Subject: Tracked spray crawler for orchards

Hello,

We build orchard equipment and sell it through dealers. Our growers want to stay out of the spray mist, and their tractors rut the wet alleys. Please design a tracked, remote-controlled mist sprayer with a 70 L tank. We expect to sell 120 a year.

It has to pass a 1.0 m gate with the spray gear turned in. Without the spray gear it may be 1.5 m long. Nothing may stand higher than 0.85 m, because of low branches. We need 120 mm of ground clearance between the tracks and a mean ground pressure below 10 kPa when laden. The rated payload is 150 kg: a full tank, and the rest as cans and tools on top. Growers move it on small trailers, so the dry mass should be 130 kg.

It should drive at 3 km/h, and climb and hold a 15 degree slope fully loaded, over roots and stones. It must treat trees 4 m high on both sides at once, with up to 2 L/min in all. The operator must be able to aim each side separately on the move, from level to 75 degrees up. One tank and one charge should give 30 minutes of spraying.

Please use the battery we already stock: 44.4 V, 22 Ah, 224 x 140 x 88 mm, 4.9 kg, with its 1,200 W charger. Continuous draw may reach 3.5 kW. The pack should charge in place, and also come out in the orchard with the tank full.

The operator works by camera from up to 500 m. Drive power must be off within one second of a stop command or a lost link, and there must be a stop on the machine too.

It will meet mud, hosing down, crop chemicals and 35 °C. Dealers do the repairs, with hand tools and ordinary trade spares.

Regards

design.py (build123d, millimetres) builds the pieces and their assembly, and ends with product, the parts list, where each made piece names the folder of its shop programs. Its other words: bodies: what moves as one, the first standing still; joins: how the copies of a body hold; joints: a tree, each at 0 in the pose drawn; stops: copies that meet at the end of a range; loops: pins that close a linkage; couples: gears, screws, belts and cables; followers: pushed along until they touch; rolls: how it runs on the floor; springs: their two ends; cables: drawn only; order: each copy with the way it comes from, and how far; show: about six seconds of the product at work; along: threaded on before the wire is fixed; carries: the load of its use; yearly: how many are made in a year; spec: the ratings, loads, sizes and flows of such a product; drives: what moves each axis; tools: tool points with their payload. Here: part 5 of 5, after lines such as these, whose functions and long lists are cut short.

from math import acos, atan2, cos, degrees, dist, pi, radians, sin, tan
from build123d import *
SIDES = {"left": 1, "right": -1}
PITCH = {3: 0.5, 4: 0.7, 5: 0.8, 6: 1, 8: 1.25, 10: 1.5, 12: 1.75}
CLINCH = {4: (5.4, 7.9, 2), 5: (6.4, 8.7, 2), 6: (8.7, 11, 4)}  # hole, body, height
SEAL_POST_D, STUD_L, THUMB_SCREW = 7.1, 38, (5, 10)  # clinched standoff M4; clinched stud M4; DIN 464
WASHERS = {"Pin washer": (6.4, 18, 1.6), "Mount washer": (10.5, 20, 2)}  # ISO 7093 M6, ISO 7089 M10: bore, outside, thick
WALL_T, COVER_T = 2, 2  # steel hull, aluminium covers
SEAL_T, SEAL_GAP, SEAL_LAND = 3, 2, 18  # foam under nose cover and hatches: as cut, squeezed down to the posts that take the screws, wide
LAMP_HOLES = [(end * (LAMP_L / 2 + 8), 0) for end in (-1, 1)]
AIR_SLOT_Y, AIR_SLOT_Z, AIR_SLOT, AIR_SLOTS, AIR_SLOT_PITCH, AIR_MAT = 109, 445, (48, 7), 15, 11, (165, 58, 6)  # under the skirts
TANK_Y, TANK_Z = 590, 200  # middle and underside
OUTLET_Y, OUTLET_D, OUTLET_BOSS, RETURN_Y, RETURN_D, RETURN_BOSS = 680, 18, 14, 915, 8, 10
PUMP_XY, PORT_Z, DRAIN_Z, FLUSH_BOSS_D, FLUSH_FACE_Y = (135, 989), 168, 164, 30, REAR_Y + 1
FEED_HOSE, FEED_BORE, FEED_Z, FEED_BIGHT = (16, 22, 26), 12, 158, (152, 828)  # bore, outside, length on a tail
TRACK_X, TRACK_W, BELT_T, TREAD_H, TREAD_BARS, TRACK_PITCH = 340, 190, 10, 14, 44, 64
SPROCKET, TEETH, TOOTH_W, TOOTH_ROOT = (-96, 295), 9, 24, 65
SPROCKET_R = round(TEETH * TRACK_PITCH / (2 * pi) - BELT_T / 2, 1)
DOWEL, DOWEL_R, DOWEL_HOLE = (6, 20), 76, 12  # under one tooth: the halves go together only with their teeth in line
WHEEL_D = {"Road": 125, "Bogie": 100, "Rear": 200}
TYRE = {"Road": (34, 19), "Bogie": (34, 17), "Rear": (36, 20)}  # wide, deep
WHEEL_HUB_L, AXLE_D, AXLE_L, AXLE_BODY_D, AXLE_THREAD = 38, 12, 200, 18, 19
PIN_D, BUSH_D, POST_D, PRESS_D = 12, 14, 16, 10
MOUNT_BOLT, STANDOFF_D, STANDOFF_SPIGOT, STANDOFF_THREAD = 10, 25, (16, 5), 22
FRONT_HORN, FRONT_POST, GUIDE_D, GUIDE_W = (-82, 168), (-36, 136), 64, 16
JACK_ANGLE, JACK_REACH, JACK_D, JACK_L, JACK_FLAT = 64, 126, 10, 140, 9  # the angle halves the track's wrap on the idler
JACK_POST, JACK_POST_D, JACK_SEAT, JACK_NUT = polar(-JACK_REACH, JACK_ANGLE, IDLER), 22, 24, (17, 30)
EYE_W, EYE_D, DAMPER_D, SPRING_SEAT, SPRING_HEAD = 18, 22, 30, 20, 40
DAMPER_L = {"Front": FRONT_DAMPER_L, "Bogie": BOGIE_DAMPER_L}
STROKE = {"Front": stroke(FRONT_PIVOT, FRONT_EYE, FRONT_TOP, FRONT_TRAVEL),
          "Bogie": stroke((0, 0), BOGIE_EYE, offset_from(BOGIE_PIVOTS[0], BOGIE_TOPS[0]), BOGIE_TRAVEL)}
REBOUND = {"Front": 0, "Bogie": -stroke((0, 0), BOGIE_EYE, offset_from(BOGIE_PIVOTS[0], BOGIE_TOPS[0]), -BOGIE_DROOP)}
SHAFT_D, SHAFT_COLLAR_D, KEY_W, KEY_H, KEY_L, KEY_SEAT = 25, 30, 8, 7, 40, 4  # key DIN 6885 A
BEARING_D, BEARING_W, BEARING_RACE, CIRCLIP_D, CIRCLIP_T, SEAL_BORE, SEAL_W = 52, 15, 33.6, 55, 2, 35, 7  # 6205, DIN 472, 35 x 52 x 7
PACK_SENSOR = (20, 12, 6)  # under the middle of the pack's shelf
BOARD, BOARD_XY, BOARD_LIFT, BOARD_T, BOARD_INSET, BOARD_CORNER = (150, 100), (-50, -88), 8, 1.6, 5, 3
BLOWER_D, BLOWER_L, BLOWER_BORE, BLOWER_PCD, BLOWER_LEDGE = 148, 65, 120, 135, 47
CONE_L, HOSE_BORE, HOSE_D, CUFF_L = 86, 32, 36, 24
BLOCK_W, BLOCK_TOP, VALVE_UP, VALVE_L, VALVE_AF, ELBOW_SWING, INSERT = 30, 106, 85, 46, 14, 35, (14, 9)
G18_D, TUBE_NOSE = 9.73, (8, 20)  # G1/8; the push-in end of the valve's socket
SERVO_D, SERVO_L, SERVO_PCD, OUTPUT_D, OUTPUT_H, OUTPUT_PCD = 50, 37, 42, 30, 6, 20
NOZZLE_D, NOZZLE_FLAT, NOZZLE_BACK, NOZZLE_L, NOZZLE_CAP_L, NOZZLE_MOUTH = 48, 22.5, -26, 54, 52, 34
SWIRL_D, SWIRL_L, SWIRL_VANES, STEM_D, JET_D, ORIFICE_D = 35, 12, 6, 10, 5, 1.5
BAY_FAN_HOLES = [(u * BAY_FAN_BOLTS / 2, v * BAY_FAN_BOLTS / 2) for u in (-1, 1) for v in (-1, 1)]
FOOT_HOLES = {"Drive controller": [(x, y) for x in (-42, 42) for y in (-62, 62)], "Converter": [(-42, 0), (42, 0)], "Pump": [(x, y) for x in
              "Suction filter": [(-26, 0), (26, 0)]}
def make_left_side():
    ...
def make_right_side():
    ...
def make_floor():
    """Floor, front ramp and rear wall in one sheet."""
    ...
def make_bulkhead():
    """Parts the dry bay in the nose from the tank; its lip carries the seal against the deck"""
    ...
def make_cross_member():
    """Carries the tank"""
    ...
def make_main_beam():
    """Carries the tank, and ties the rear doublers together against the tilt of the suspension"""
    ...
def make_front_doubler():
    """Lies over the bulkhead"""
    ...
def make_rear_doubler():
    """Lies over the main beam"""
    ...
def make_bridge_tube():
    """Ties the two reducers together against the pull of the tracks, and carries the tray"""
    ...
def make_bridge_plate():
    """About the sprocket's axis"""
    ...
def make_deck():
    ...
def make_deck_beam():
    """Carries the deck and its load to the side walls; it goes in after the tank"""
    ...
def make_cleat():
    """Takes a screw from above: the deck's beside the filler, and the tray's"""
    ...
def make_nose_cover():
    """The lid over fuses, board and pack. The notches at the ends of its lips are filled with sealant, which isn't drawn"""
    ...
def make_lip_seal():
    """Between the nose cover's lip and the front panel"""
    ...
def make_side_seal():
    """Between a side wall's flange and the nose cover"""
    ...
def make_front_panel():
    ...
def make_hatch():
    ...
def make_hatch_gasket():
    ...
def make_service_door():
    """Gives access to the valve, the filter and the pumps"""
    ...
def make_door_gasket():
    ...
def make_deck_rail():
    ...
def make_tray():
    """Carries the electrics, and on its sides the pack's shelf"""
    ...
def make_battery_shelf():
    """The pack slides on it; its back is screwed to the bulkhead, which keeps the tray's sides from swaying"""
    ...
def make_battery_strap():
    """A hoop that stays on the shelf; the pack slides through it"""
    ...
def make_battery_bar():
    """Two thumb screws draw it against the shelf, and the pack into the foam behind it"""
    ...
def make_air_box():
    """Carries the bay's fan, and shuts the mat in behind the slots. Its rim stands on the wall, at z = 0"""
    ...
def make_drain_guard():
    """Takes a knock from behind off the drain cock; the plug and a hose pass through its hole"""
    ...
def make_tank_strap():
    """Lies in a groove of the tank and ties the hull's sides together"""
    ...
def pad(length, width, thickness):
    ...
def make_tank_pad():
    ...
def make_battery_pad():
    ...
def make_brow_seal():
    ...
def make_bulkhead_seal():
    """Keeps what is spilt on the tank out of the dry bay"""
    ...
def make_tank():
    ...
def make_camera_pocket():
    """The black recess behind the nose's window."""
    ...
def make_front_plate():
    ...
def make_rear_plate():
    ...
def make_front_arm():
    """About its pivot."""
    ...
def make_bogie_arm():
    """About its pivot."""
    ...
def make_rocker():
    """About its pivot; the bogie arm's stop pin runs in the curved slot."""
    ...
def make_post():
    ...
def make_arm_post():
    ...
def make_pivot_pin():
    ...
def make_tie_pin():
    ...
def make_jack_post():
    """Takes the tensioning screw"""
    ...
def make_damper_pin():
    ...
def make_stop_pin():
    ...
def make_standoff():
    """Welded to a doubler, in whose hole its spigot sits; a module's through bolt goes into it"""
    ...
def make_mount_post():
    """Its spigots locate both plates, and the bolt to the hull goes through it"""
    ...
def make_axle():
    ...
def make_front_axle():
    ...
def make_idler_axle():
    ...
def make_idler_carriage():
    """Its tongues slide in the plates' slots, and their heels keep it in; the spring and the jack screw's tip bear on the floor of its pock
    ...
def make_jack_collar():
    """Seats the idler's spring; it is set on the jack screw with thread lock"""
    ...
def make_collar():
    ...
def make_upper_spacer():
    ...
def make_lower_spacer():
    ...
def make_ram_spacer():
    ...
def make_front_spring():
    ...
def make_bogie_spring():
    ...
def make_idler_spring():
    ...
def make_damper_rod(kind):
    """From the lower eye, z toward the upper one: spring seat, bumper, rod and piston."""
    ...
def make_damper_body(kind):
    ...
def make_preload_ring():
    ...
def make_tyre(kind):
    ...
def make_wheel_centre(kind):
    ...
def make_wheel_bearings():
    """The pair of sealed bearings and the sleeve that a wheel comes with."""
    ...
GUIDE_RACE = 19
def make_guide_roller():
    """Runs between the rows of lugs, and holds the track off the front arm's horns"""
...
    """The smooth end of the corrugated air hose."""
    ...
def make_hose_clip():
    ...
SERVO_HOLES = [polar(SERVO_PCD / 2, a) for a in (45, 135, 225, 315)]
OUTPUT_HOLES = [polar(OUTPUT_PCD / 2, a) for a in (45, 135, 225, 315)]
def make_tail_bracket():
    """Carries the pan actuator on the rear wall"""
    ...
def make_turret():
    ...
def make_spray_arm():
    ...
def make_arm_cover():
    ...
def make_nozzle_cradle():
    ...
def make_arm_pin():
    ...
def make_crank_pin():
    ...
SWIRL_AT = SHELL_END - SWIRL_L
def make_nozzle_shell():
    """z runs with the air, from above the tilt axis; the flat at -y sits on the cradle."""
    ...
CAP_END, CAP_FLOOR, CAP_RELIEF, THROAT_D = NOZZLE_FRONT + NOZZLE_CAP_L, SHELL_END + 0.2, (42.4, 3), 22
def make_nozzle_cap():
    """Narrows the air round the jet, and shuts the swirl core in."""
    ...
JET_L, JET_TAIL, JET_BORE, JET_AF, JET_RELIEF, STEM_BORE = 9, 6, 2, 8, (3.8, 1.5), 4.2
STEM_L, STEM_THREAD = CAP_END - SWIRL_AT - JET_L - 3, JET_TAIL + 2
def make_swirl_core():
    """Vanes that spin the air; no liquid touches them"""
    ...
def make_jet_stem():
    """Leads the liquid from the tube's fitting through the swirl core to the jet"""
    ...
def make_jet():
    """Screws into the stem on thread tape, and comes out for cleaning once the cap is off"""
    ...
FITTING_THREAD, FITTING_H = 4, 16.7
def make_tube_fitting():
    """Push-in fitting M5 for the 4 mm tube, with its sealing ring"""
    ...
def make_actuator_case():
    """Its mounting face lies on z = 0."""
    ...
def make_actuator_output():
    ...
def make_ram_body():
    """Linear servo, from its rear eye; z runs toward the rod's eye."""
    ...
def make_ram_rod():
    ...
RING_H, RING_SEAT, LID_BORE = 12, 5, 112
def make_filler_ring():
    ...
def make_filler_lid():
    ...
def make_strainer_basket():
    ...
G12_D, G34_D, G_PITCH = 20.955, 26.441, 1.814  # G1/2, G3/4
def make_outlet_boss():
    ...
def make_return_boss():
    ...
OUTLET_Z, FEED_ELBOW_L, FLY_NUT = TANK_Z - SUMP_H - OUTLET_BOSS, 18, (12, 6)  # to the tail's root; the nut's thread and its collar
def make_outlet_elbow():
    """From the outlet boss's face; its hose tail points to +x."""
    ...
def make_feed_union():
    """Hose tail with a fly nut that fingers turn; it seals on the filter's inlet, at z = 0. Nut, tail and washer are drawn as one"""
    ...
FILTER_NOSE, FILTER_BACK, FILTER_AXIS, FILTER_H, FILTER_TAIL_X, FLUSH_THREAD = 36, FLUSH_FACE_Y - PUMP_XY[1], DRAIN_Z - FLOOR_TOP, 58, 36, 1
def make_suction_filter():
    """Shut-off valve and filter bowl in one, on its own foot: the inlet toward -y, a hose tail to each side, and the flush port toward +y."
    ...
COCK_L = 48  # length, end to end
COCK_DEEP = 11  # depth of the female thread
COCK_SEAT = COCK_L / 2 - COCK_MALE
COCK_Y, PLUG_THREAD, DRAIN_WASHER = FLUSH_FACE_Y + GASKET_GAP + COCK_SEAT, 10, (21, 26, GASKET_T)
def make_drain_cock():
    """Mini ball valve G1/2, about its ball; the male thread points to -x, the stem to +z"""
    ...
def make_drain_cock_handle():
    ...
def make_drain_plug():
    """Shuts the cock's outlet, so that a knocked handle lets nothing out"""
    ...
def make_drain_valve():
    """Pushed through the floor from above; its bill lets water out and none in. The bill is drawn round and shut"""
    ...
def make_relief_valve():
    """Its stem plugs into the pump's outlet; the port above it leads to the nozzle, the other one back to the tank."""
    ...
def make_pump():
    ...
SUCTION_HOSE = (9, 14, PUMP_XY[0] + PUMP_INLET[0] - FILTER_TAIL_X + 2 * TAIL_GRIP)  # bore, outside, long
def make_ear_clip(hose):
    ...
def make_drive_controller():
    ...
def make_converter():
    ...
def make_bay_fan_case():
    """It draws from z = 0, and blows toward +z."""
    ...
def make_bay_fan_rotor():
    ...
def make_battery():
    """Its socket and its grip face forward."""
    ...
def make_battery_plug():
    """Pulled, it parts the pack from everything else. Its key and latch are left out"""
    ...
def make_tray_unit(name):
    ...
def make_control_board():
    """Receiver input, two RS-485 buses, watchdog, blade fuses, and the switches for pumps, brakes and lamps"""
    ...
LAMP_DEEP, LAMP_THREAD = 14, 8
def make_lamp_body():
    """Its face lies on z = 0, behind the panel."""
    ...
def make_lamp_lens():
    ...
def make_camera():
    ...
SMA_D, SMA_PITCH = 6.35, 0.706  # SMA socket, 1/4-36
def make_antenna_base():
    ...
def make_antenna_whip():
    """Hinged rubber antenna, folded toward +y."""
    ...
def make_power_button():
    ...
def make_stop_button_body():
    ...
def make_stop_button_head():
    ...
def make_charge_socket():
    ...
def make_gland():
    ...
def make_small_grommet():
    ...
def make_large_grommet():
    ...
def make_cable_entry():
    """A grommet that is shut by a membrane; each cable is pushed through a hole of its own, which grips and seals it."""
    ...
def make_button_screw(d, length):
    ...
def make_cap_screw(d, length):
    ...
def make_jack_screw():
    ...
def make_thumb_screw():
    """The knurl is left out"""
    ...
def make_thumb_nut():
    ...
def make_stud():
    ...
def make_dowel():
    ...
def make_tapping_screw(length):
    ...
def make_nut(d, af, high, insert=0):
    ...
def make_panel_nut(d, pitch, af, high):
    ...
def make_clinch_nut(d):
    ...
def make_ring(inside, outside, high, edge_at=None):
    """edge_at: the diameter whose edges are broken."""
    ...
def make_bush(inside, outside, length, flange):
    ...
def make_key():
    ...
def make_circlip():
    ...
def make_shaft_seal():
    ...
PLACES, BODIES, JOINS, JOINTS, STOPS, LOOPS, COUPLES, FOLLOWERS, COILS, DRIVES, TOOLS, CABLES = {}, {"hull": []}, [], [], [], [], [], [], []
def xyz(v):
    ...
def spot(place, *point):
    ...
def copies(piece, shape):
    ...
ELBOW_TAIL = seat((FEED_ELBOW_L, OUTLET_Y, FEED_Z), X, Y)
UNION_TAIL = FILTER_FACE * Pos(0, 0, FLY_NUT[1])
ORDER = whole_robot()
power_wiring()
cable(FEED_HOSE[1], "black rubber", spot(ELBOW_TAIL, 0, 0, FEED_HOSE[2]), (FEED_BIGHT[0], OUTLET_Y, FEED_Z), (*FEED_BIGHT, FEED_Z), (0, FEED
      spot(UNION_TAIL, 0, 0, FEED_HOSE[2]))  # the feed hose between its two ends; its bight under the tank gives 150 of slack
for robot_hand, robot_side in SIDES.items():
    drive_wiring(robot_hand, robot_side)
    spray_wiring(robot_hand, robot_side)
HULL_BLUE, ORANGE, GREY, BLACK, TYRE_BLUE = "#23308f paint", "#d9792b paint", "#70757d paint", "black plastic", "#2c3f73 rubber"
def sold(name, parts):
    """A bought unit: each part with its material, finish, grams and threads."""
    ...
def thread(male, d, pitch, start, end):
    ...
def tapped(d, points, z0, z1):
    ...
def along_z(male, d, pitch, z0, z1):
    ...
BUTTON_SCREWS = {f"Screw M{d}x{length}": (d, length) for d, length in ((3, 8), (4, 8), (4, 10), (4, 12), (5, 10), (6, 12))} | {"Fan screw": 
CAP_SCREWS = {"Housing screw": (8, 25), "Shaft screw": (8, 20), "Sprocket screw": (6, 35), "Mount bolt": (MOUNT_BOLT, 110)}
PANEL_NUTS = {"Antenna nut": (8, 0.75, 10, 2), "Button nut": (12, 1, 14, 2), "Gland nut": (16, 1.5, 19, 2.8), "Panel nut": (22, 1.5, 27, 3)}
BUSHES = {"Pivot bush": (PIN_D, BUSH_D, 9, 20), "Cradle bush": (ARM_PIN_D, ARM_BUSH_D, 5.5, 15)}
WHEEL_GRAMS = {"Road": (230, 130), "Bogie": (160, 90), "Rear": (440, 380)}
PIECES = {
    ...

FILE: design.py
    **sold("LED lamp 24 V 6 W, six lenses in a row, with face gasket, IP67", {"Lamp": ("aluminium", "black paint", 70, *tapped(3, LAMP_HOLES, 0, -LAMP_THREAD)), "Lamp lens": ("PC", "chrome", 8)}),
    **sold("SMA panel socket, sealed, M8 body", {"Antenna base": ("brass", "chrome", 8, along_z(True, 8, 0.75, 0, -9), along_z(True, SMA_D, SMA_PITCH, 4, 12))}),
    **sold("folding antenna 2.4 GHz with SMA plug", {"Antenna whip": ("TPE", BLACK, 8, along_z(False, SMA_D, SMA_PITCH, 4, 12))}),
    **sold("latching push button 12 mm, 2 A 48 V, IP67", {"Power button": ("stainless steel", "stainless steel", 10, along_z(True, 12, 1, 0, -12))}),
    **sold("emergency stop button 22 mm, mushroom 40, two NC contacts, IP65", {"Stop button": ("PA6", BLACK, 42, along_z(True, 22, 1.5, 0, -13)), "Stop button head": ("PA6", "red plastic", 14)}),

    **sold("charging socket 22 mm, 30 A, with screw cap, IP67", {"Charge socket": ("PA6", BLACK, 22, along_z(True, 22, 1.5, 0, -13))}),
    **sold("cable gland M16 x 1.5, black nylon, IP68", {"Gland": ("PA6", BLACK, 6.4, along_z(True, 16, 1.5, 0, -8))}),
    **sold("diaphragm pump 24 V 20 W, 1.5 L/min, 5 bar, with check valves, 9 mm hose tail and 6 mm push-in outlet", {"Pump": ("PP", BLACK, 380, *tapped(4, FOOT_HOLES["Pump"], 0, 10))}),
    **sold("push-in cable grommet with barb, EPDM, hole 12, bore 8, sheet 2", {"Small grommet": ("rubber", "black rubber", 0.7)}),
    **sold("push-in cable grommet with barb, EPDM, hole 30, bore 24, sheet 2", {"Large grommet": ("rubber", "black rubber", 2.3)}),
    **sold("hose 9 x 14, NBR, cut to length", {"Suction hose": ("rubber", "black rubber", 6)}),
    **sold("ear clip 14.5, stainless", {"Ear clip": ("stainless steel", "stainless steel", 2)}),
    **sold("suction filter with shut-off valve, G3/4 inlet, two 9 mm hose tails, and G1/2 flush port with a brass thread",
           {"Suction filter": ("PP", BLACK, 140, thread(False, G12_D, G_PITCH, (0, FILTER_BACK, FILTER_AXIS), (0, FILTER_BACK - FLUSH_THREAD, FILTER_AXIS)),
                               thread(True, G34_D, G_PITCH, (0, -FILTER_NOSE, FILTER_AXIS), (0, 14 - FILTER_NOSE, FILTER_AXIS)), *tapped(4, FOOT_HOLES["Suction filter"], 0, 10))}),
    **sold("hose elbow G1/2 with 16 mm tail and FKM O-ring, swivelling", {"Outlet elbow": ("PP", BLACK, 20, along_z(True, G12_D, G_PITCH, 0, 11))}),
    **sold("hose tail 16 mm with fly nut G3/4 and FKM washer", {"Feed union": ("PP", BLACK, 14, along_z(False, G34_D, G_PITCH, 0, -FLY_NUT[0]))}),
    **sold("suction hose 16 x 22, NBR, cut to length", {"Feed hose": ("rubber", "black rubber", 6)}),
    **sold("ear clip 22.6, stainless", {"Feed clip": ("stainless steel", "stainless steel", 3)}),
    **sold("mini ball valve G1/2, male to female, T handle, 15 bar", {"Drain cock": ("brass", "nickel", 95, thread(True, G12_D, G_PITCH, (-COCK_L / 2, 0, 0), (-COCK_SEAT, 0, 0)),
                                                                               thread(False, G12_D, G_PITCH, (COCK_L / 2, 0, 0), (COCK_L / 2 - COCK_DEEP, 0, 0))), "Drain cock handle": ("aluminium", "red paint", 8)}),
    **sold("flat sealing washer 21 x 26 x 1.5 for G1/2, FKM", {"Drain washer": ("rubber", "black rubber", 0.5)}),
    **sold("collar plug G1/2, hexagon socket 10, nickel-plated brass", {"Drain plug": ("brass", "nickel", 40, along_z(True, G12_D, G_PITCH, 0, -PLUG_THREAD))}),
    **sold("push-in duckbill drain with barb, EPDM, hole 8, sheet 2", {"Drain valve": ("rubber", "black rubber", 0.3)}),
    **sold("knurled thumb screw DIN 464 M5 x 10, with collar, locking nylon patch", {"Thumb screw": ("stainless steel", "stainless steel", 15, along_z(True, 5, PITCH[5], 0, -THUMB_SCREW[1]))}),
    **sold("pressure relief valve 1 to 5 bar, set to 3, with 6 mm stem and two 6 mm push-in ports", {"Relief valve": ("PP", BLACK, 20)}),
    **sold("spin-weld boss G1/8, polyethylene", {"Return boss": ("HDPE", "white plastic", 3, along_z(False, G18_D, 0.907, 2, RETURN_BOSS))}),
    **sold("push-in fitting M5, 4 mm tube, straight, 10 bar", {"Tube fitting": ("brass", "nickel", 7.6, along_z(True, JET_D, PITCH[JET_D], 0, -FITTING_THREAD))}),
    **sold("axial fan 80 x 80 x 38, 24 V 30 W, 200 m3/h free, 110 m3/h at 250 Pa, IP68", {"Bay fan": ("aluminium", "black paint", 200, *tapped(4, BAY_FAN_HOLES, 0, 10)), "Bay fan rotor": ("PBT", BLACK, 50)}),
    **sold("air filter mat G2, open-cell foam 6 thick on a wire grid, cut to size", {"Air mat": ("foam", "black rubber", 8)}),
    **sold("membrane cable entry for five cables, EPDM, hole 30, sheet 2, IP66", {"Cable entry": ("rubber", "black rubber", 4)}),
    **sold(f"guide roller {GUIDE_D} x {GUIDE_W}, bore 12, two sealed 6001 ball bearings, polyurethane on nylon", {"Guide roller": ("PA6", BLACK, 75), "Guide roller bearings": ("steel", "bright steel", 24)}),
    **sold("large washer ISO7093 M6, 18 x 1.6", {"Pin washer": ("steel", "blackened steel", 2.8)}),
    **sold(f"coupling nut DIN 6334 M{JACK_D} x {JACK_NUT[1]}", {"Jack nut": ("steel", "blackened steel", 42, along_z(False, JACK_D, PITCH[JACK_D], 0, JACK_NUT[1]))}),
    **sold("spin-weld boss G1/2, polyethylene", {"Outlet boss": ("HDPE", "white plastic", 8, along_z(False, G12_D, G_PITCH, 2, OUTLET_BOSS))}),
    **sold("tank lid ring 168, for a 120 hole, with gasket", {"Filler ring": ("PP", "#1d2a9a plastic", 110, along_z(False, LID_BORE, 4, 0, RING_H))}),
    **sold("vented screw lid 142", {"Filler lid": ("PP", "#1d2a9a plastic", 110, along_z(True, LID_BORE, 4, 0, RING_H))}),
    **sold("strainer basket 111 x 110", {"Strainer basket": ("PP", "white plastic", 35)}),
    **sold("through-flow brushless fan motor 48 V 500 W, 20000 rpm, with its driver", {"Fan motor": ("aluminium", "aluminium", 750, *tapped(4, FAN_HOLES, BLOWER_LEDGE, BLOWER_LEDGE - 8)), "Fan rotor": ("aluminium", "aluminium", 260)}),
    **sold("push-in connector for 4 mm tube, G1/8 female, round body 14, brass", {"Valve socket": ("brass", "nickel", 10, along_z(False, G18_D, 0.907, 0, INSERT[1] - 1))}),
    **sold("in-line plug and socket, 3 poles, 30 A, keyed, sealed", {"Blower plug": ("PA6", "yellow plastic", 8)}),
    **sold("needle valve G1/8 with drip stop, nickel-plated brass", {"Needle valve": ("brass", "nickel", 48, along_z(True, G18_D, 0.907, 0, -7), thread(False, G18_D, 0.907, (0, VALVE_AF / 2, VALVE_PORT), (0, 0, VALVE_PORT)))}),
    **sold("push-in elbow G1/8 for 6 mm tube, swivelling", {"Elbow": ("PBT", BLACK, 12, along_z(True, G18_D, 0.907, 0, -6)), "Elbow collar": ("acetal", "#2050d0 plastic", 0.5)}),
    **sold("cuff of a corrugated air hose, bore 32", {"Hose cuff": ("rubber", "black rubber", 11)}),
    **sold("worm-drive hose clip 32 to 50, stainless", {"Hose clip": ("stainless steel", "stainless steel", 18)}),
    **sold("sealed servo actuator 24 V 30 W, planetary gearbox, 5 N m, with output bearing, absolute encoder, brake, RS-485 driver and two bus sockets",
           {"Actuator case": ("aluminium", "black anodised aluminium", 210, *tapped(3, SERVO_HOLES, 0, -8)), "Actuator output": ("steel", "bright steel", 60, *tapped(4, OUTPUT_HOLES, OUTPUT_H, OUTPUT_H - 9))}),
    **sold("linear servo actuator 24 V 8 W, 100 N, 25 stroke, self-locking lead screw, with potentiometer and RS-485 driver", {"Ram body": ("aluminium", "black anodised aluminium", 60), "Ram rod": ("brass", "brass", 25)}),
    **sold("preload ring M30 x 1.5 for a coil-over damper", {"Preload ring": ("aluminium", "#2c4fc0 paint", 22, along_z(False, DAMPER_D, 1.5, 0, 8))}),
    **sold(f"parallel key DIN6885 A {KEY_W} x {KEY_H} x {KEY_L}, steel C45", {"Key": ("steel C45", "bright steel", 16.8)}),
    **sold("bore circlip DIN 472 52 x 2, groove 55 x 2.15", {"Circlip": ("spring steel", "blackened steel", 8.8)}),
    **sold("rotary shaft seal 35 x 52 x 7, type AS, nbr", {"Shaft seal": ("rubber", "black rubber", 17.9)}),
    **{name: {"bought": "BEARING 6205"} for name in ("Bearing inner ring", "Bearing outer ring")},
    **{name: {"bought": f"ISO7380 M{d}x{length}, locking nylon patch", "finish": "blackened steel" if name in ("Plate screw", "Pin screw") else "stainless steel"} for name, (d, length) in BUTTON_SCREWS.items()},
    **{name: {"bought": f"ISO4762 M{d}x{length}, thread lock", "finish": "blackened steel" if name == "Mount bolt" else "zinc steel"} for name, (d, length) in CAP_SCREWS.items()},
    **{f"Clinch nut M{d}": {"bought": f"CLINCH M{d}"} for d in CLINCH},
    "Board standoff": {"bought": f"STANDOFF M3x{BOARD_LIFT}"}, "Tapping screw": {"bought": "TAPPING 3.5x13", "finish": "stainless steel"},
    "Seal post": {"bought": f"STANDOFF M4x{COVER_T + SEAL_GAP}"}, "Air box stud": {"bought": f"STUD M4x{STUD_L}"}, "Thumb nut": {"bought": "DIN466 M4", "finish": "stainless steel"},
    "Sprocket dowel": {"bought": f"ISO2338 {DOWEL[0]}x{DOWEL[1]}", "finish": "stainless steel"},
    "Filler nut": {"bought": "ISO10511 M4", "finish": "stainless steel"}, "Wheel nut": {"bought": "ISO7040 M12", "finish": "zinc steel"},
    "Jack screw": {"bought": f"ISO4017 M{JACK_D}x{JACK_L}", "finish": "blackened steel"}, "Mount washer": {"bought": f"ISO7089 M{MOUNT_BOLT}", "finish": "blackened steel"},
}
for kind, (tyre_grams, centre_grams) in WHEEL_GRAMS.items():
    PIECES |= sold(f"castor wheel {WHEEL_D[kind]} x {TYRE[kind][0]}, bore 12, two sealed 6001 ball bearings, rubber on nylon",
                   {f"{kind} tyre": ("rubber", "#c9c6cc rubber" if kind == "Rear" else TYRE_BLUE, tyre_grams), f"{kind} wheel centre": ("PA6", BLACK, centre_grams), f"{kind} wheel bearings": ("steel", "bright steel", 70)})
for kind, length in DAMPER_L.items():
    PIECES |= sold(f"coil-over damper, {length + REBOUND[kind]:.0f} between 12 mm eyes, stroke {STROKE[kind] + REBOUND[kind]:.0f}, without spring",
                   {f"{kind} damper body": ("aluminium", "black anodised aluminium", 150, along_z(True, DAMPER_D, 1.5, length - 70, length - 22)), f"{kind} damper rod": ("steel", "blackened steel", 130)})
for name, (d, pitch, af, high) in PANEL_NUTS.items():
    PIECES |= sold(f"thin panel nut M{d}x{pitch}, hexagon {af}, {high} thick, brass", {name: ("brass", "nickel", round(0.0085 * (0.87 * af * af - 0.79 * d * d) * high, 1), along_z(False, d, pitch, 0, high))})
for name, (inside, outside, length, flange) in BUSHES.items():
    PIECES |= sold(f"flanged plain bush {inside} x {outside} x {length}, flange {flange}, plastic", {name: ("PA6", "dark grey plastic", round(inside * length / 140, 1))})
PIECES["Circlip"]["flexible"] = True  # it is squeezed together to go in, and springs back


def in_nozzle(y, z):
    return xyz(spot(PLACES["Nozzle shell"][0], 0, y, z))


FILTER_INLET = xyz(spot(UNION_TAIL, 0, 0, FEED_HOSE[2] - 2))
FLOWS = [{"of": "water", "bar": 0.03, "in": [0, OUTLET_Y, TANK_Z - 4], "out": xyz(spot(ELBOW_TAIL, 0, 0, FEED_HOSE[2] - 2)), "bore": 10},  # sump to the feed hose
         {"of": "water", "bar": 0.03, "in": FILTER_INLET, "out": [FILTER_TAIL_X - 2, PUMP_XY[1], PORT_Z], "bore": 5},  # filter to a pump's hose
         {"of": "water", "bar": 0.03, "in": FILTER_INLET, "out": [0, COCK_Y + COCK_L / 2 - COCK_DEEP + 1, DRAIN_Z], "open": {"drain cock": 90}, "shut": {"drain cock": 0}, "bore": 8},  # drain, as far as its plug
         {"of": "water", "bar": 3, "in": in_nozzle(0, SWIRL_AT - FITTING_H + 2), "out": in_nozzle(0, SWIRL_AT + STEM_L + JET_L - 1), "bore": 0.8},  # tube to the jet
         {"of": "air", "bar": 0.1, "in": in_nozzle(8, NOZZLE_BACK - CUFF_L + 2), "out": in_nozzle(7, CAP_END - 2), "bore": 4}]  # hose to the mouth


def spraying(stride, pan, lift, tilt):
    turn = stride * 3 * 360 / TEETH
    each = {"sprocket": turn, "fan": 720 * stride, "pan": pan, "lift": lift, "tilt": tilt}
    return {"move": {"roll": round(radians(turn) * (SPROCKET_R + BELT_T / 2)), **{f"{hand} {name}": value for hand in SIDES for name, value in each.items()}}, "seconds": 1.5, "steady": True}


if __name__ == "__main__":
    assembly = Compound(children=[
        *copies("Floor", make_floor()),  # Floor
        *copies("Clinch nut M4", make_clinch_nut(4)),  # Clinch nut M4
        *copies("Clinch nut M5", make_clinch_nut(5)),  # Clinch nut M5
        *copies("Clinch nut M6", make_clinch_nut(6)),  # Clinch nut M6
        *copies("Bulkhead", make_bulkhead()),  # Bulkhead
        *copies("Left side", make_left_side()),  # Left side
        *copies("Front doubler", make_front_doubler()),  # Front doubler
        *copies("Rear doubler", make_rear_doubler()),  # Rear doubler
        *copies("Right side", make_right_side()),  # Right side
        *copies("Cross member", make_cross_member()),  # Cross member
        *copies("Main beam", make_main_beam()),  # Main beam
        *copies("Large grommet", make_large_grommet()),  # Large grommet
        *copies("Cable entry", make_cable_entry()),  # Cable entry
        *copies("Small grommet", make_small_grommet()),  # Small grommet
        *copies("Tank pad", make_tank_pad()),  # Tank pad
        *copies("Front plate", make_front_plate()),  # Front plate
        *copies("Post", make_post()),  # Post
        *copies("Standoff", make_standoff()),  # Standoff
        *copies("Mount post", make_mount_post()),  # Mount post
        *copies("Mount washer", make_ring(*WASHERS["Mount washer"])),  # Mount washer
        *copies("Mount bolt", make_cap_screw(*CAP_SCREWS["Mount bolt"])),  # Mount bolt
        *copies("Pivot pin", make_pivot_pin()),  # Pivot pin
        *copies("Pin washer", make_ring(*WASHERS["Pin washer"])),  # Pin washer
        *copies("Pin screw", make_button_screw(*BUTTON_SCREWS["Pin screw"])),  # Pin screw
        *copies("Plate screw", make_button_screw(*BUTTON_SCREWS["Plate screw"])),  # Plate screw
        *copies("Upper spacer", make_upper_spacer()),  # Upper spacer
        *copies("Bogie arm", make_bogie_arm()),  # Bogie arm
        *copies("Pivot bush", make_bush(*BUSHES["Pivot bush"])),  # Pivot bush
        *copies("Damper pin", make_damper_pin()),  # Damper pin
        *copies("Stop pin", make_stop_pin()),  # Stop pin
        *copies("Lower spacer", make_lower_spacer()),  # Lower spacer
        *copies("Bogie damper body", make_damper_body("Bogie")),  # Bogie damper body
        *copies("Bogie damper rod", make_damper_rod("Bogie")),  # Bogie damper rod
        *copies("Bogie spring", make_bogie_spring()),  # Bogie spring
        *copies("Preload ring", make_preload_ring()),  # Preload ring
        *copies("Rocker", make_rocker()),  # Rocker
        *copies("Axle", make_axle()),  # Axle
        *copies("Front arm", make_front_arm()),  # Front arm
        *copies("Tie pin", make_tie_pin()),  # Tie pin
        *copies("Arm post", make_arm_post()),  # Arm post
        *copies("Guide roller", make_guide_roller()),  # Guide roller
        *copies("Guide roller bearings", make_ring(PIN_D, GUIDE_RACE, EYE_W)),  # Guide roller bearings
        *copies("Front axle", make_front_axle()),  # Front axle
        *copies("Front damper body", make_damper_body("Front")),  # Front damper body
        *copies("Front damper rod", make_damper_rod("Front")),  # Front damper rod
        *copies("Front spring", make_front_spring()),  # Front spring
        *copies("Bogie tyre", make_tyre("Bogie")),  # Bogie tyre
        *copies("Bogie wheel centre", make_wheel_centre("Bogie")),  # Bogie wheel centre
        *copies("Bogie wheel bearings", make_wheel_bearings()),  # Bogie wheel bearings
        *copies("Wheel nut", make_nut(AXLE_D, 18, 10.8, 3.6)),  # Wheel nut
        *copies("Collar", make_collar()),  # Collar
        *copies("Road tyre", make_tyre("Road")),  # Road tyre
        *copies("Road wheel centre", make_wheel_centre("Road")),  # Road wheel centre
        *copies("Road wheel bearings", make_wheel_bearings()),  # Road wheel bearings
        *copies("Rear plate", make_rear_plate()),  # Rear plate
        *copies("Jack screw", make_jack_screw()),  # Jack screw
        *copies("Jack nut", make_nut(JACK_D, *JACK_NUT)),  # Jack nut
        *copies("Jack post", make_jack_post()),  # Jack post
        *copies("Jack collar", make_jack_collar()),  # Jack collar
        *copies("Idler spring", make_idler_spring()),  # Idler spring
        *copies("Idler carriage", make_idler_carriage()),  # Idler carriage
        *copies("Idler axle", make_idler_axle()),  # Idler axle
        *copies("Rear tyre", make_tyre("Rear")),  # Rear tyre
        *copies("Rear wheel centre", make_wheel_centre("Rear")),  # Rear wheel centre
        *copies("Rear wheel bearings", make_wheel_bearings()),  # Rear wheel bearings
        *copies("Drive controller", make_drive_controller()),  # Drive controller
        *copies("Screw M4x10", make_button_screw(*BUTTON_SCREWS["Screw M4x10"])),  # Screw M4x10
        *copies("Converter", make_converter()),  # Converter
        *copies("Bay fan", make_bay_fan_case()),  # Bay fan
        *copies("Bay fan rotor", make_bay_fan_rotor()),  # Bay fan rotor
        *copies("Air mat", pad(*AIR_MAT)),  # Air mat
        *copies("Air box", make_air_box()),  # Air box
        *copies("Air box stud", make_stud()),  # Air box stud
        *copies("Thumb nut", make_thumb_nut()),  # Thumb nut
        *copies("Drain valve", make_drain_valve()),  # Drain valve
        *copies("Cleat", make_cleat()),  # Cleat
        *copies("Reducer case", make_reducer_case()),  # Reducer case
        *copies("Worm wheel", make_worm_wheel()),  # Worm wheel
        *copies("Worm", make_worm()),  # Worm
        *copies("Motor stator", make_motor_stator()),  # Motor stator
        *copies("Motor rotor", make_motor_rotor()),  # Motor rotor
        *copies("Brake body", make_brake_body()),  # Brake body
        *copies("Brake disc", make_brake_disc()),  # Brake disc
        *copies("Bearing housing", make_bearing_housing()),  # Bearing housing
        *copies("Bearing inner ring", make_ring(SHAFT_D, BEARING_RACE, BEARING_W, SHAFT_D)),  # Bearing inner ring
        *copies("Bearing outer ring", make_ring(BEARING_RACE + 0.1, BEARING_D, BEARING_W, BEARING_D)),  # Bearing outer ring
        *copies("Circlip", make_circlip()),  # Circlip
        *copies("Drive shaft", make_drive_shaft()),  # Drive shaft
        *copies("Shaft seal", make_shaft_seal()),  # Shaft seal
        *copies("Key", make_key()),  # Key
        *copies("Housing screw", make_cap_screw(*CAP_SCREWS["Housing screw"])),  # Housing screw
        *copies("Sprocket hub", make_sprocket_hub()),  # Sprocket hub
        *copies("Shaft cap", make_shaft_cap()),  # Shaft cap
        *copies("Shaft screw", make_cap_screw(*CAP_SCREWS["Shaft screw"])),  # Shaft screw
        *copies("Sprocket half", make_sprocket_half()),  # Sprocket half
        *copies("Sprocket dowel", make_dowel()),  # Sprocket dowel
        *copies("Clamp ring", make_clamp_ring()),  # Clamp ring
        *copies("Sprocket screw", make_cap_screw(*CAP_SCREWS["Sprocket screw"])),  # Sprocket screw
        *copies("Track", make_track()),  # Track
        *copies("Bridge tube", make_bridge_tube()),  # Bridge tube
        *copies("Bridge plate", make_bridge_plate()),  # Bridge plate
        *copies("Tray", make_tray()),  # Tray
        *copies("Board standoff", make_ring(3, 4.2, BOARD_LIFT)),  # Board standoff
        *copies("Screw M4x8", make_button_screw(*BUTTON_SCREWS["Screw M4x8"])),  # Screw M4x8
        *copies("Screw M5x10", make_button_screw(*BUTTON_SCREWS["Screw M5x10"])),  # Screw M5x10
        *copies("Fuse block", make_tray_unit("Fuse block")),  # Fuse block
        *copies("Contactor", make_tray_unit("Contactor")),  # Contactor
        *copies("Small fuse block", make_tray_unit("Small fuse block")),  # Small fuse block
        *copies("Main fuse", make_tray_unit("Main fuse")),  # Main fuse
        *copies("Receiver", make_tray_unit("Receiver")),  # Receiver
        *copies("Stop receiver", make_tray_unit("Stop receiver")),  # Stop receiver
        *copies("Control board", make_control_board()),  # Control board
        *copies("Screw M3x8", make_button_screw(*BUTTON_SCREWS["Screw M3x8"])),  # Screw M3x8
        *copies("Battery", make_battery()),  # Battery
        *copies("Battery plug", make_battery_plug()),  # Battery plug
        *copies("Battery shelf", make_battery_shelf()),  # Battery shelf
        *copies("Battery bar", make_battery_bar()),  # Battery bar
        *copies("Thumb screw", make_thumb_screw()),  # Thumb screw
        *copies("Battery strap", make_battery_strap()),  # Battery strap
        *copies("Battery pad", make_battery_pad()),  # Battery pad
        *copies("Pack sensor", pad(*PACK_SENSOR)),  # Pack sensor
        *copies("Tank", make_tank()),  # Tank
        *copies("Outlet boss", make_outlet_boss()),  # Outlet boss
        *copies("Return boss", make_return_boss()),  # Return boss
        *copies("Outlet elbow", make_outlet_elbow()),  # Outlet elbow
        *copies("Drain cock", make_drain_cock()),  # Drain cock
        *copies("Drain cock handle", make_drain_cock_handle()),  # Drain cock handle
        *copies("Suction filter", make_suction_filter()),  # Suction filter
        *copies("Suction hose", make_ring(*SUCTION_HOSE)),  # Suction hose
        *copies("Ear clip", make_ear_clip(SUCTION_HOSE)),  # Ear clip
        *copies("Feed hose", make_ring(*FEED_HOSE)),  # Feed hose
        *copies("Feed clip", make_ear_clip(FEED_HOSE)),  # Feed clip
        *copies("Feed union", make_feed_union()),  # Feed union
        *copies("Drain washer", make_ring(*DRAIN_WASHER)),  # Drain washer
        *copies("Drain plug", make_drain_plug()),  # Drain plug
        *copies("Drain guard", make_drain_guard()),  # Drain guard
        *copies("Filler ring", make_filler_ring()),  # Filler ring
        *copies("Filler screw", make_button_screw(*BUTTON_SCREWS["Filler screw"])),  # Filler screw
        *copies("Filler nut", make_nut(4, 7, 3.2, 1.8)),  # Filler nut
        *copies("Strainer basket", make_strainer_basket()),  # Strainer basket
        *copies("Filler lid", make_filler_lid()),  # Filler lid
        *copies("Tank strap", make_tank_strap()),  # Tank strap
        *copies("Pump", make_pump()),  # Pump
        *copies("Relief valve", make_relief_valve()),  # Relief valve
        *copies("Stop button", make_stop_button_body()),  # Stop button
        *copies("Stop button head", make_stop_button_head()),  # Stop button head
        *copies("Panel nut", make_panel_nut(*PANEL_NUTS["Panel nut"])),  # Panel nut
        *copies("Charge socket", make_charge_socket()),  # Charge socket
        *copies("Door gasket", make_door_gasket()),  # Door gasket
        *copies("Service door", make_service_door()),  # Service door
        *copies("Deck beam", make_deck_beam()),  # Deck beam
        *copies("Bulkhead seal", make_bulkhead_seal()),  # Bulkhead seal
        *copies("Deck", make_deck()),  # Deck
        *copies("Brow seal", make_brow_seal()),  # Brow seal
        *copies("Gland", make_gland()),  # Gland
        *copies("Gland nut", make_panel_nut(*PANEL_NUTS["Gland nut"])),  # Gland nut
        *copies("Deck rail", make_deck_rail()),  # Deck rail
        *copies("Left blower body", make_left_blower_body()),  # Left blower body
        *copies("Valve socket", make_valve_socket()),  # Valve socket
        *copies("Fan motor", make_fan_case()),  # Fan motor
        *copies("Fan rotor", make_fan_rotor()),  # Fan rotor
        *copies("Fan screw", make_button_screw(*BUTTON_SCREWS["Fan screw"])),  # Fan screw
        *copies("Blower plug", make_blower_plug()),  # Blower plug
        *copies("Needle valve", make_needle_valve()),  # Needle valve
        *copies("Elbow", make_elbow()),  # Elbow
        *copies("Elbow collar", make_elbow_collar()),  # Elbow collar
        *copies("Outlet cone", make_outlet_cone()),  # Outlet cone
        *copies("Tapping screw", make_tapping_screw(13)),  # Tapping screw
        *copies("Intake dome", make_intake_dome()),  # Intake dome
        *copies("Saddle", make_saddle()),  # Saddle
        *copies("Hose cuff", make_hose_cuff()),  # Hose cuff
        *copies("Hose clip", make_hose_clip()),  # Hose clip
        *copies("Right blower body", make_right_blower_body()),  # Right blower body
        *copies("Nose cover", make_nose_cover()),  # Nose cover
        *copies("Seal post", make_ring(4, SEAL_POST_D, COVER_T + SEAL_GAP)),  # Seal post
        *copies("Lip seal", make_lip_seal()),  # Lip seal
        *copies("Side seal", make_side_seal()),  # Side seal
        *copies("Power button", make_power_button()),  # Power button
        *copies("Button nut", make_panel_nut(*PANEL_NUTS["Button nut"])),  # Button nut
        *copies("Front panel", make_front_panel()),  # Front panel
        *copies("Lamp", make_lamp_body()),  # Lamp
        *copies("Lamp lens", make_lamp_lens()),  # Lamp lens
        *copies("Camera pocket", make_camera_pocket()),  # Camera pocket
        *copies("Camera", make_camera()),  # Camera
        *copies("Hatch gasket", make_hatch_gasket()),  # Hatch gasket
        *copies("Hatch", make_hatch()),  # Hatch
        *copies("Antenna base", make_antenna_base()),  # Antenna base
        *copies("Antenna nut", make_panel_nut(*PANEL_NUTS["Antenna nut"])),  # Antenna nut
        *copies("Antenna whip", make_antenna_whip()),  # Antenna whip
        *copies("Ram body", make_ram_body()),  # Ram body
        *copies("Ram rod", make_ram_rod()),  # Ram rod
        *copies("Crank pin", make_crank_pin()),  # Crank pin
        *copies("Arm pin", make_arm_pin()),  # Arm pin
        *copies("Ram spacer", make_ram_spacer()),  # Ram spacer
        *copies("Nozzle cradle", make_nozzle_cradle()),  # Nozzle cradle
        *copies("Nozzle shell", make_nozzle_shell()),  # Nozzle shell
        *copies("Swirl core", make_swirl_core()),  # Swirl core
        *copies("Jet stem", make_jet_stem()),  # Jet stem
        *copies("Tube fitting", make_tube_fitting()),  # Tube fitting
        *copies("Jet", make_jet()),  # Jet
        *copies("Nozzle cap", make_nozzle_cap()),  # Nozzle cap
        *copies("Cradle bush", make_bush(*BUSHES["Cradle bush"])),  # Cradle bush
        *copies("Spray arm", make_spray_arm()),  # Spray arm
        *copies("Actuator case", make_actuator_case()),  # Actuator case
        *copies("Actuator output", make_actuator_output()),  # Actuator output
        *copies("Arm cover", make_arm_cover()),  # Arm cover
        *copies("Screw M4x12", make_button_screw(*BUTTON_SCREWS["Screw M4x12"])),  # Screw M4x12
        *copies("Tail bracket", make_tail_bracket()),  # Tail bracket
        *copies("Screw M6x12", make_button_screw(*BUTTON_SCREWS["Screw M6x12"])),  # Screw M6x12
        *copies("Turret", make_turret()),  # Turret
    ])

product = {
    "name": "Tracked spray crawler, 70 L", "yearly": 120, "pieces": PIECES, "bodies": BODIES, "joins": JOINS, "joints": JOINTS, "stops": STOPS, "loops": LOOPS,
    "couples": COUPLES, "followers": FOLLOWERS, "springs": COILS, "drives": DRIVES, "order": ORDER,
    "rolls": {"along": [0, -1, 0], "wheels": []},  # it rolls on its two tracks, and steers by their difference; no wheel touches the floor
    "tools": TOOLS + [{"on": "Tank-1", "at": [0, TANK_Y, TANK_Z], "payload_kg": 150}],  # the carrier's rated load, of which a full tank is half; it bears on the frame's beams
    "carries": [{"on": ["Tank-1"], "newtons": 750}, {"on": ["Deck-1"], "newtons": 785},  # a full tank; the rest of the rated 150 kg on the deck
                {"on": ["Cross member-1", "Cross member-2", "Main beam-1"], "newtons": 1470}],  # all of it on the frame

    # Supply rails
    #   44.4 V, 78 A at rated load, 120 A at most: battery, its plug, 125 A fuse, contactor, fuse block, on 16 mm2 single cores; minus goes straight to the block's bar.
    #   24 V, 12.5 A: converter, fed from the block by a 10 A fuse; it reaches the control board on a 2 x 1.5 mm2 cable. On the board each outlet has a mini blade fuse of 2 or 3 A in a holder.
    #   5 V, 2 A: regulator on the control board, for its processor, the receiver and the camera, which take 1 A.
    # Loads
    #   Track motors, 25 A, 52 A at peak torque: a controller each, set to draw 45 A at most, on 2 x 6 mm2 from a 50 A fuse; phases 3 x 6 mm2, Hall sensors 5 x 0.25 mm2, enable and the drives' own RS-485 bus from the board.
    #   Brakes, 24 V 0.8 A: one switch of the board, 2 x 0.5 mm2 to each; they close without power.
    #   Blowers, 11 A: their own drivers, on 2 x 2.5 mm2 from a 15 A fuse; a third core is the speed signal, joined to its own lead from the board at a free terminal of the block.
    #   Pumps, 24 V 0.9 A, and lamps, 24 V 0.25 A: switches of the board, 2 x 0.5 mm2. Bay fan, 24 V 1.3 A: from the board, whenever that has power.
    #   Pan and lift actuators, 24 V 1.3 A, with encoder and brake inside: 24 V and the arms' RS-485 bus on 4 x 0.5 mm2; each ram, 0.35 A, has its own driver on that bus, from the lift actuator's second socket.
    #   Receiver: 5 V, sticks, and telemetry with the pack's voltage as the drive controllers read it; a coaxial lead to the right antenna, and one cable to the camera.
    #   Pack sensor: 2 x 0.25 mm2 to the board, which lowers the drives' speed but not their torque while the shelf is too hot; a broken lead counts as hot.
    #   Stop receiver, 44.4 V 0.03 A: supply and relays on 5 x 0.5 mm2 to the contactor's terminals; a coaxial lead to the left antenna.
    # On and off: the latching power button on the nose feeds the stop receiver and the coil circuit from the 2 A fuse. The pack's plug is the isolator.
    # Start: power button, stop button, both stop relays, the start relay and the contactor's coil lie in series; the contactor's auxiliary contact bridges the start relay, so nobody stands near when it starts.
    # Stop: the hand transmitter's stop button, a lost link or the stop button on the rear wall drops the contactor, without the board; it stays open until the next start, and the brakes close.
    #   The rear button's second contact and the board's watchdog relay lie in series with the brakes' 24 V and the controllers' enable; the relay opens 0.2 s after the processor's last pulse.
    # Low pack: at 20 % the board stops blowers and pumps, and keeps the rest for the drive home; a flat pack is changed where the robot stands.
    # Charging, 24 A from the maker's 1200 W charger: the socket on the rear wall reaches the battery's protection board on 2 x 2.5 mm2, by way of a 30 A fuse.
    "cables": CABLES,
    "show": [spraying(1, 52, 0, 0), spraying(2, 52, -50, 20), spraying(3, -25, 10, -20), spraying(4, 0, 0, 0)],
    "spec": {"size": [None, 880, None], "grams": 130000, "volts": 44.4, "watts": 3500, "flows": FLOWS},
}
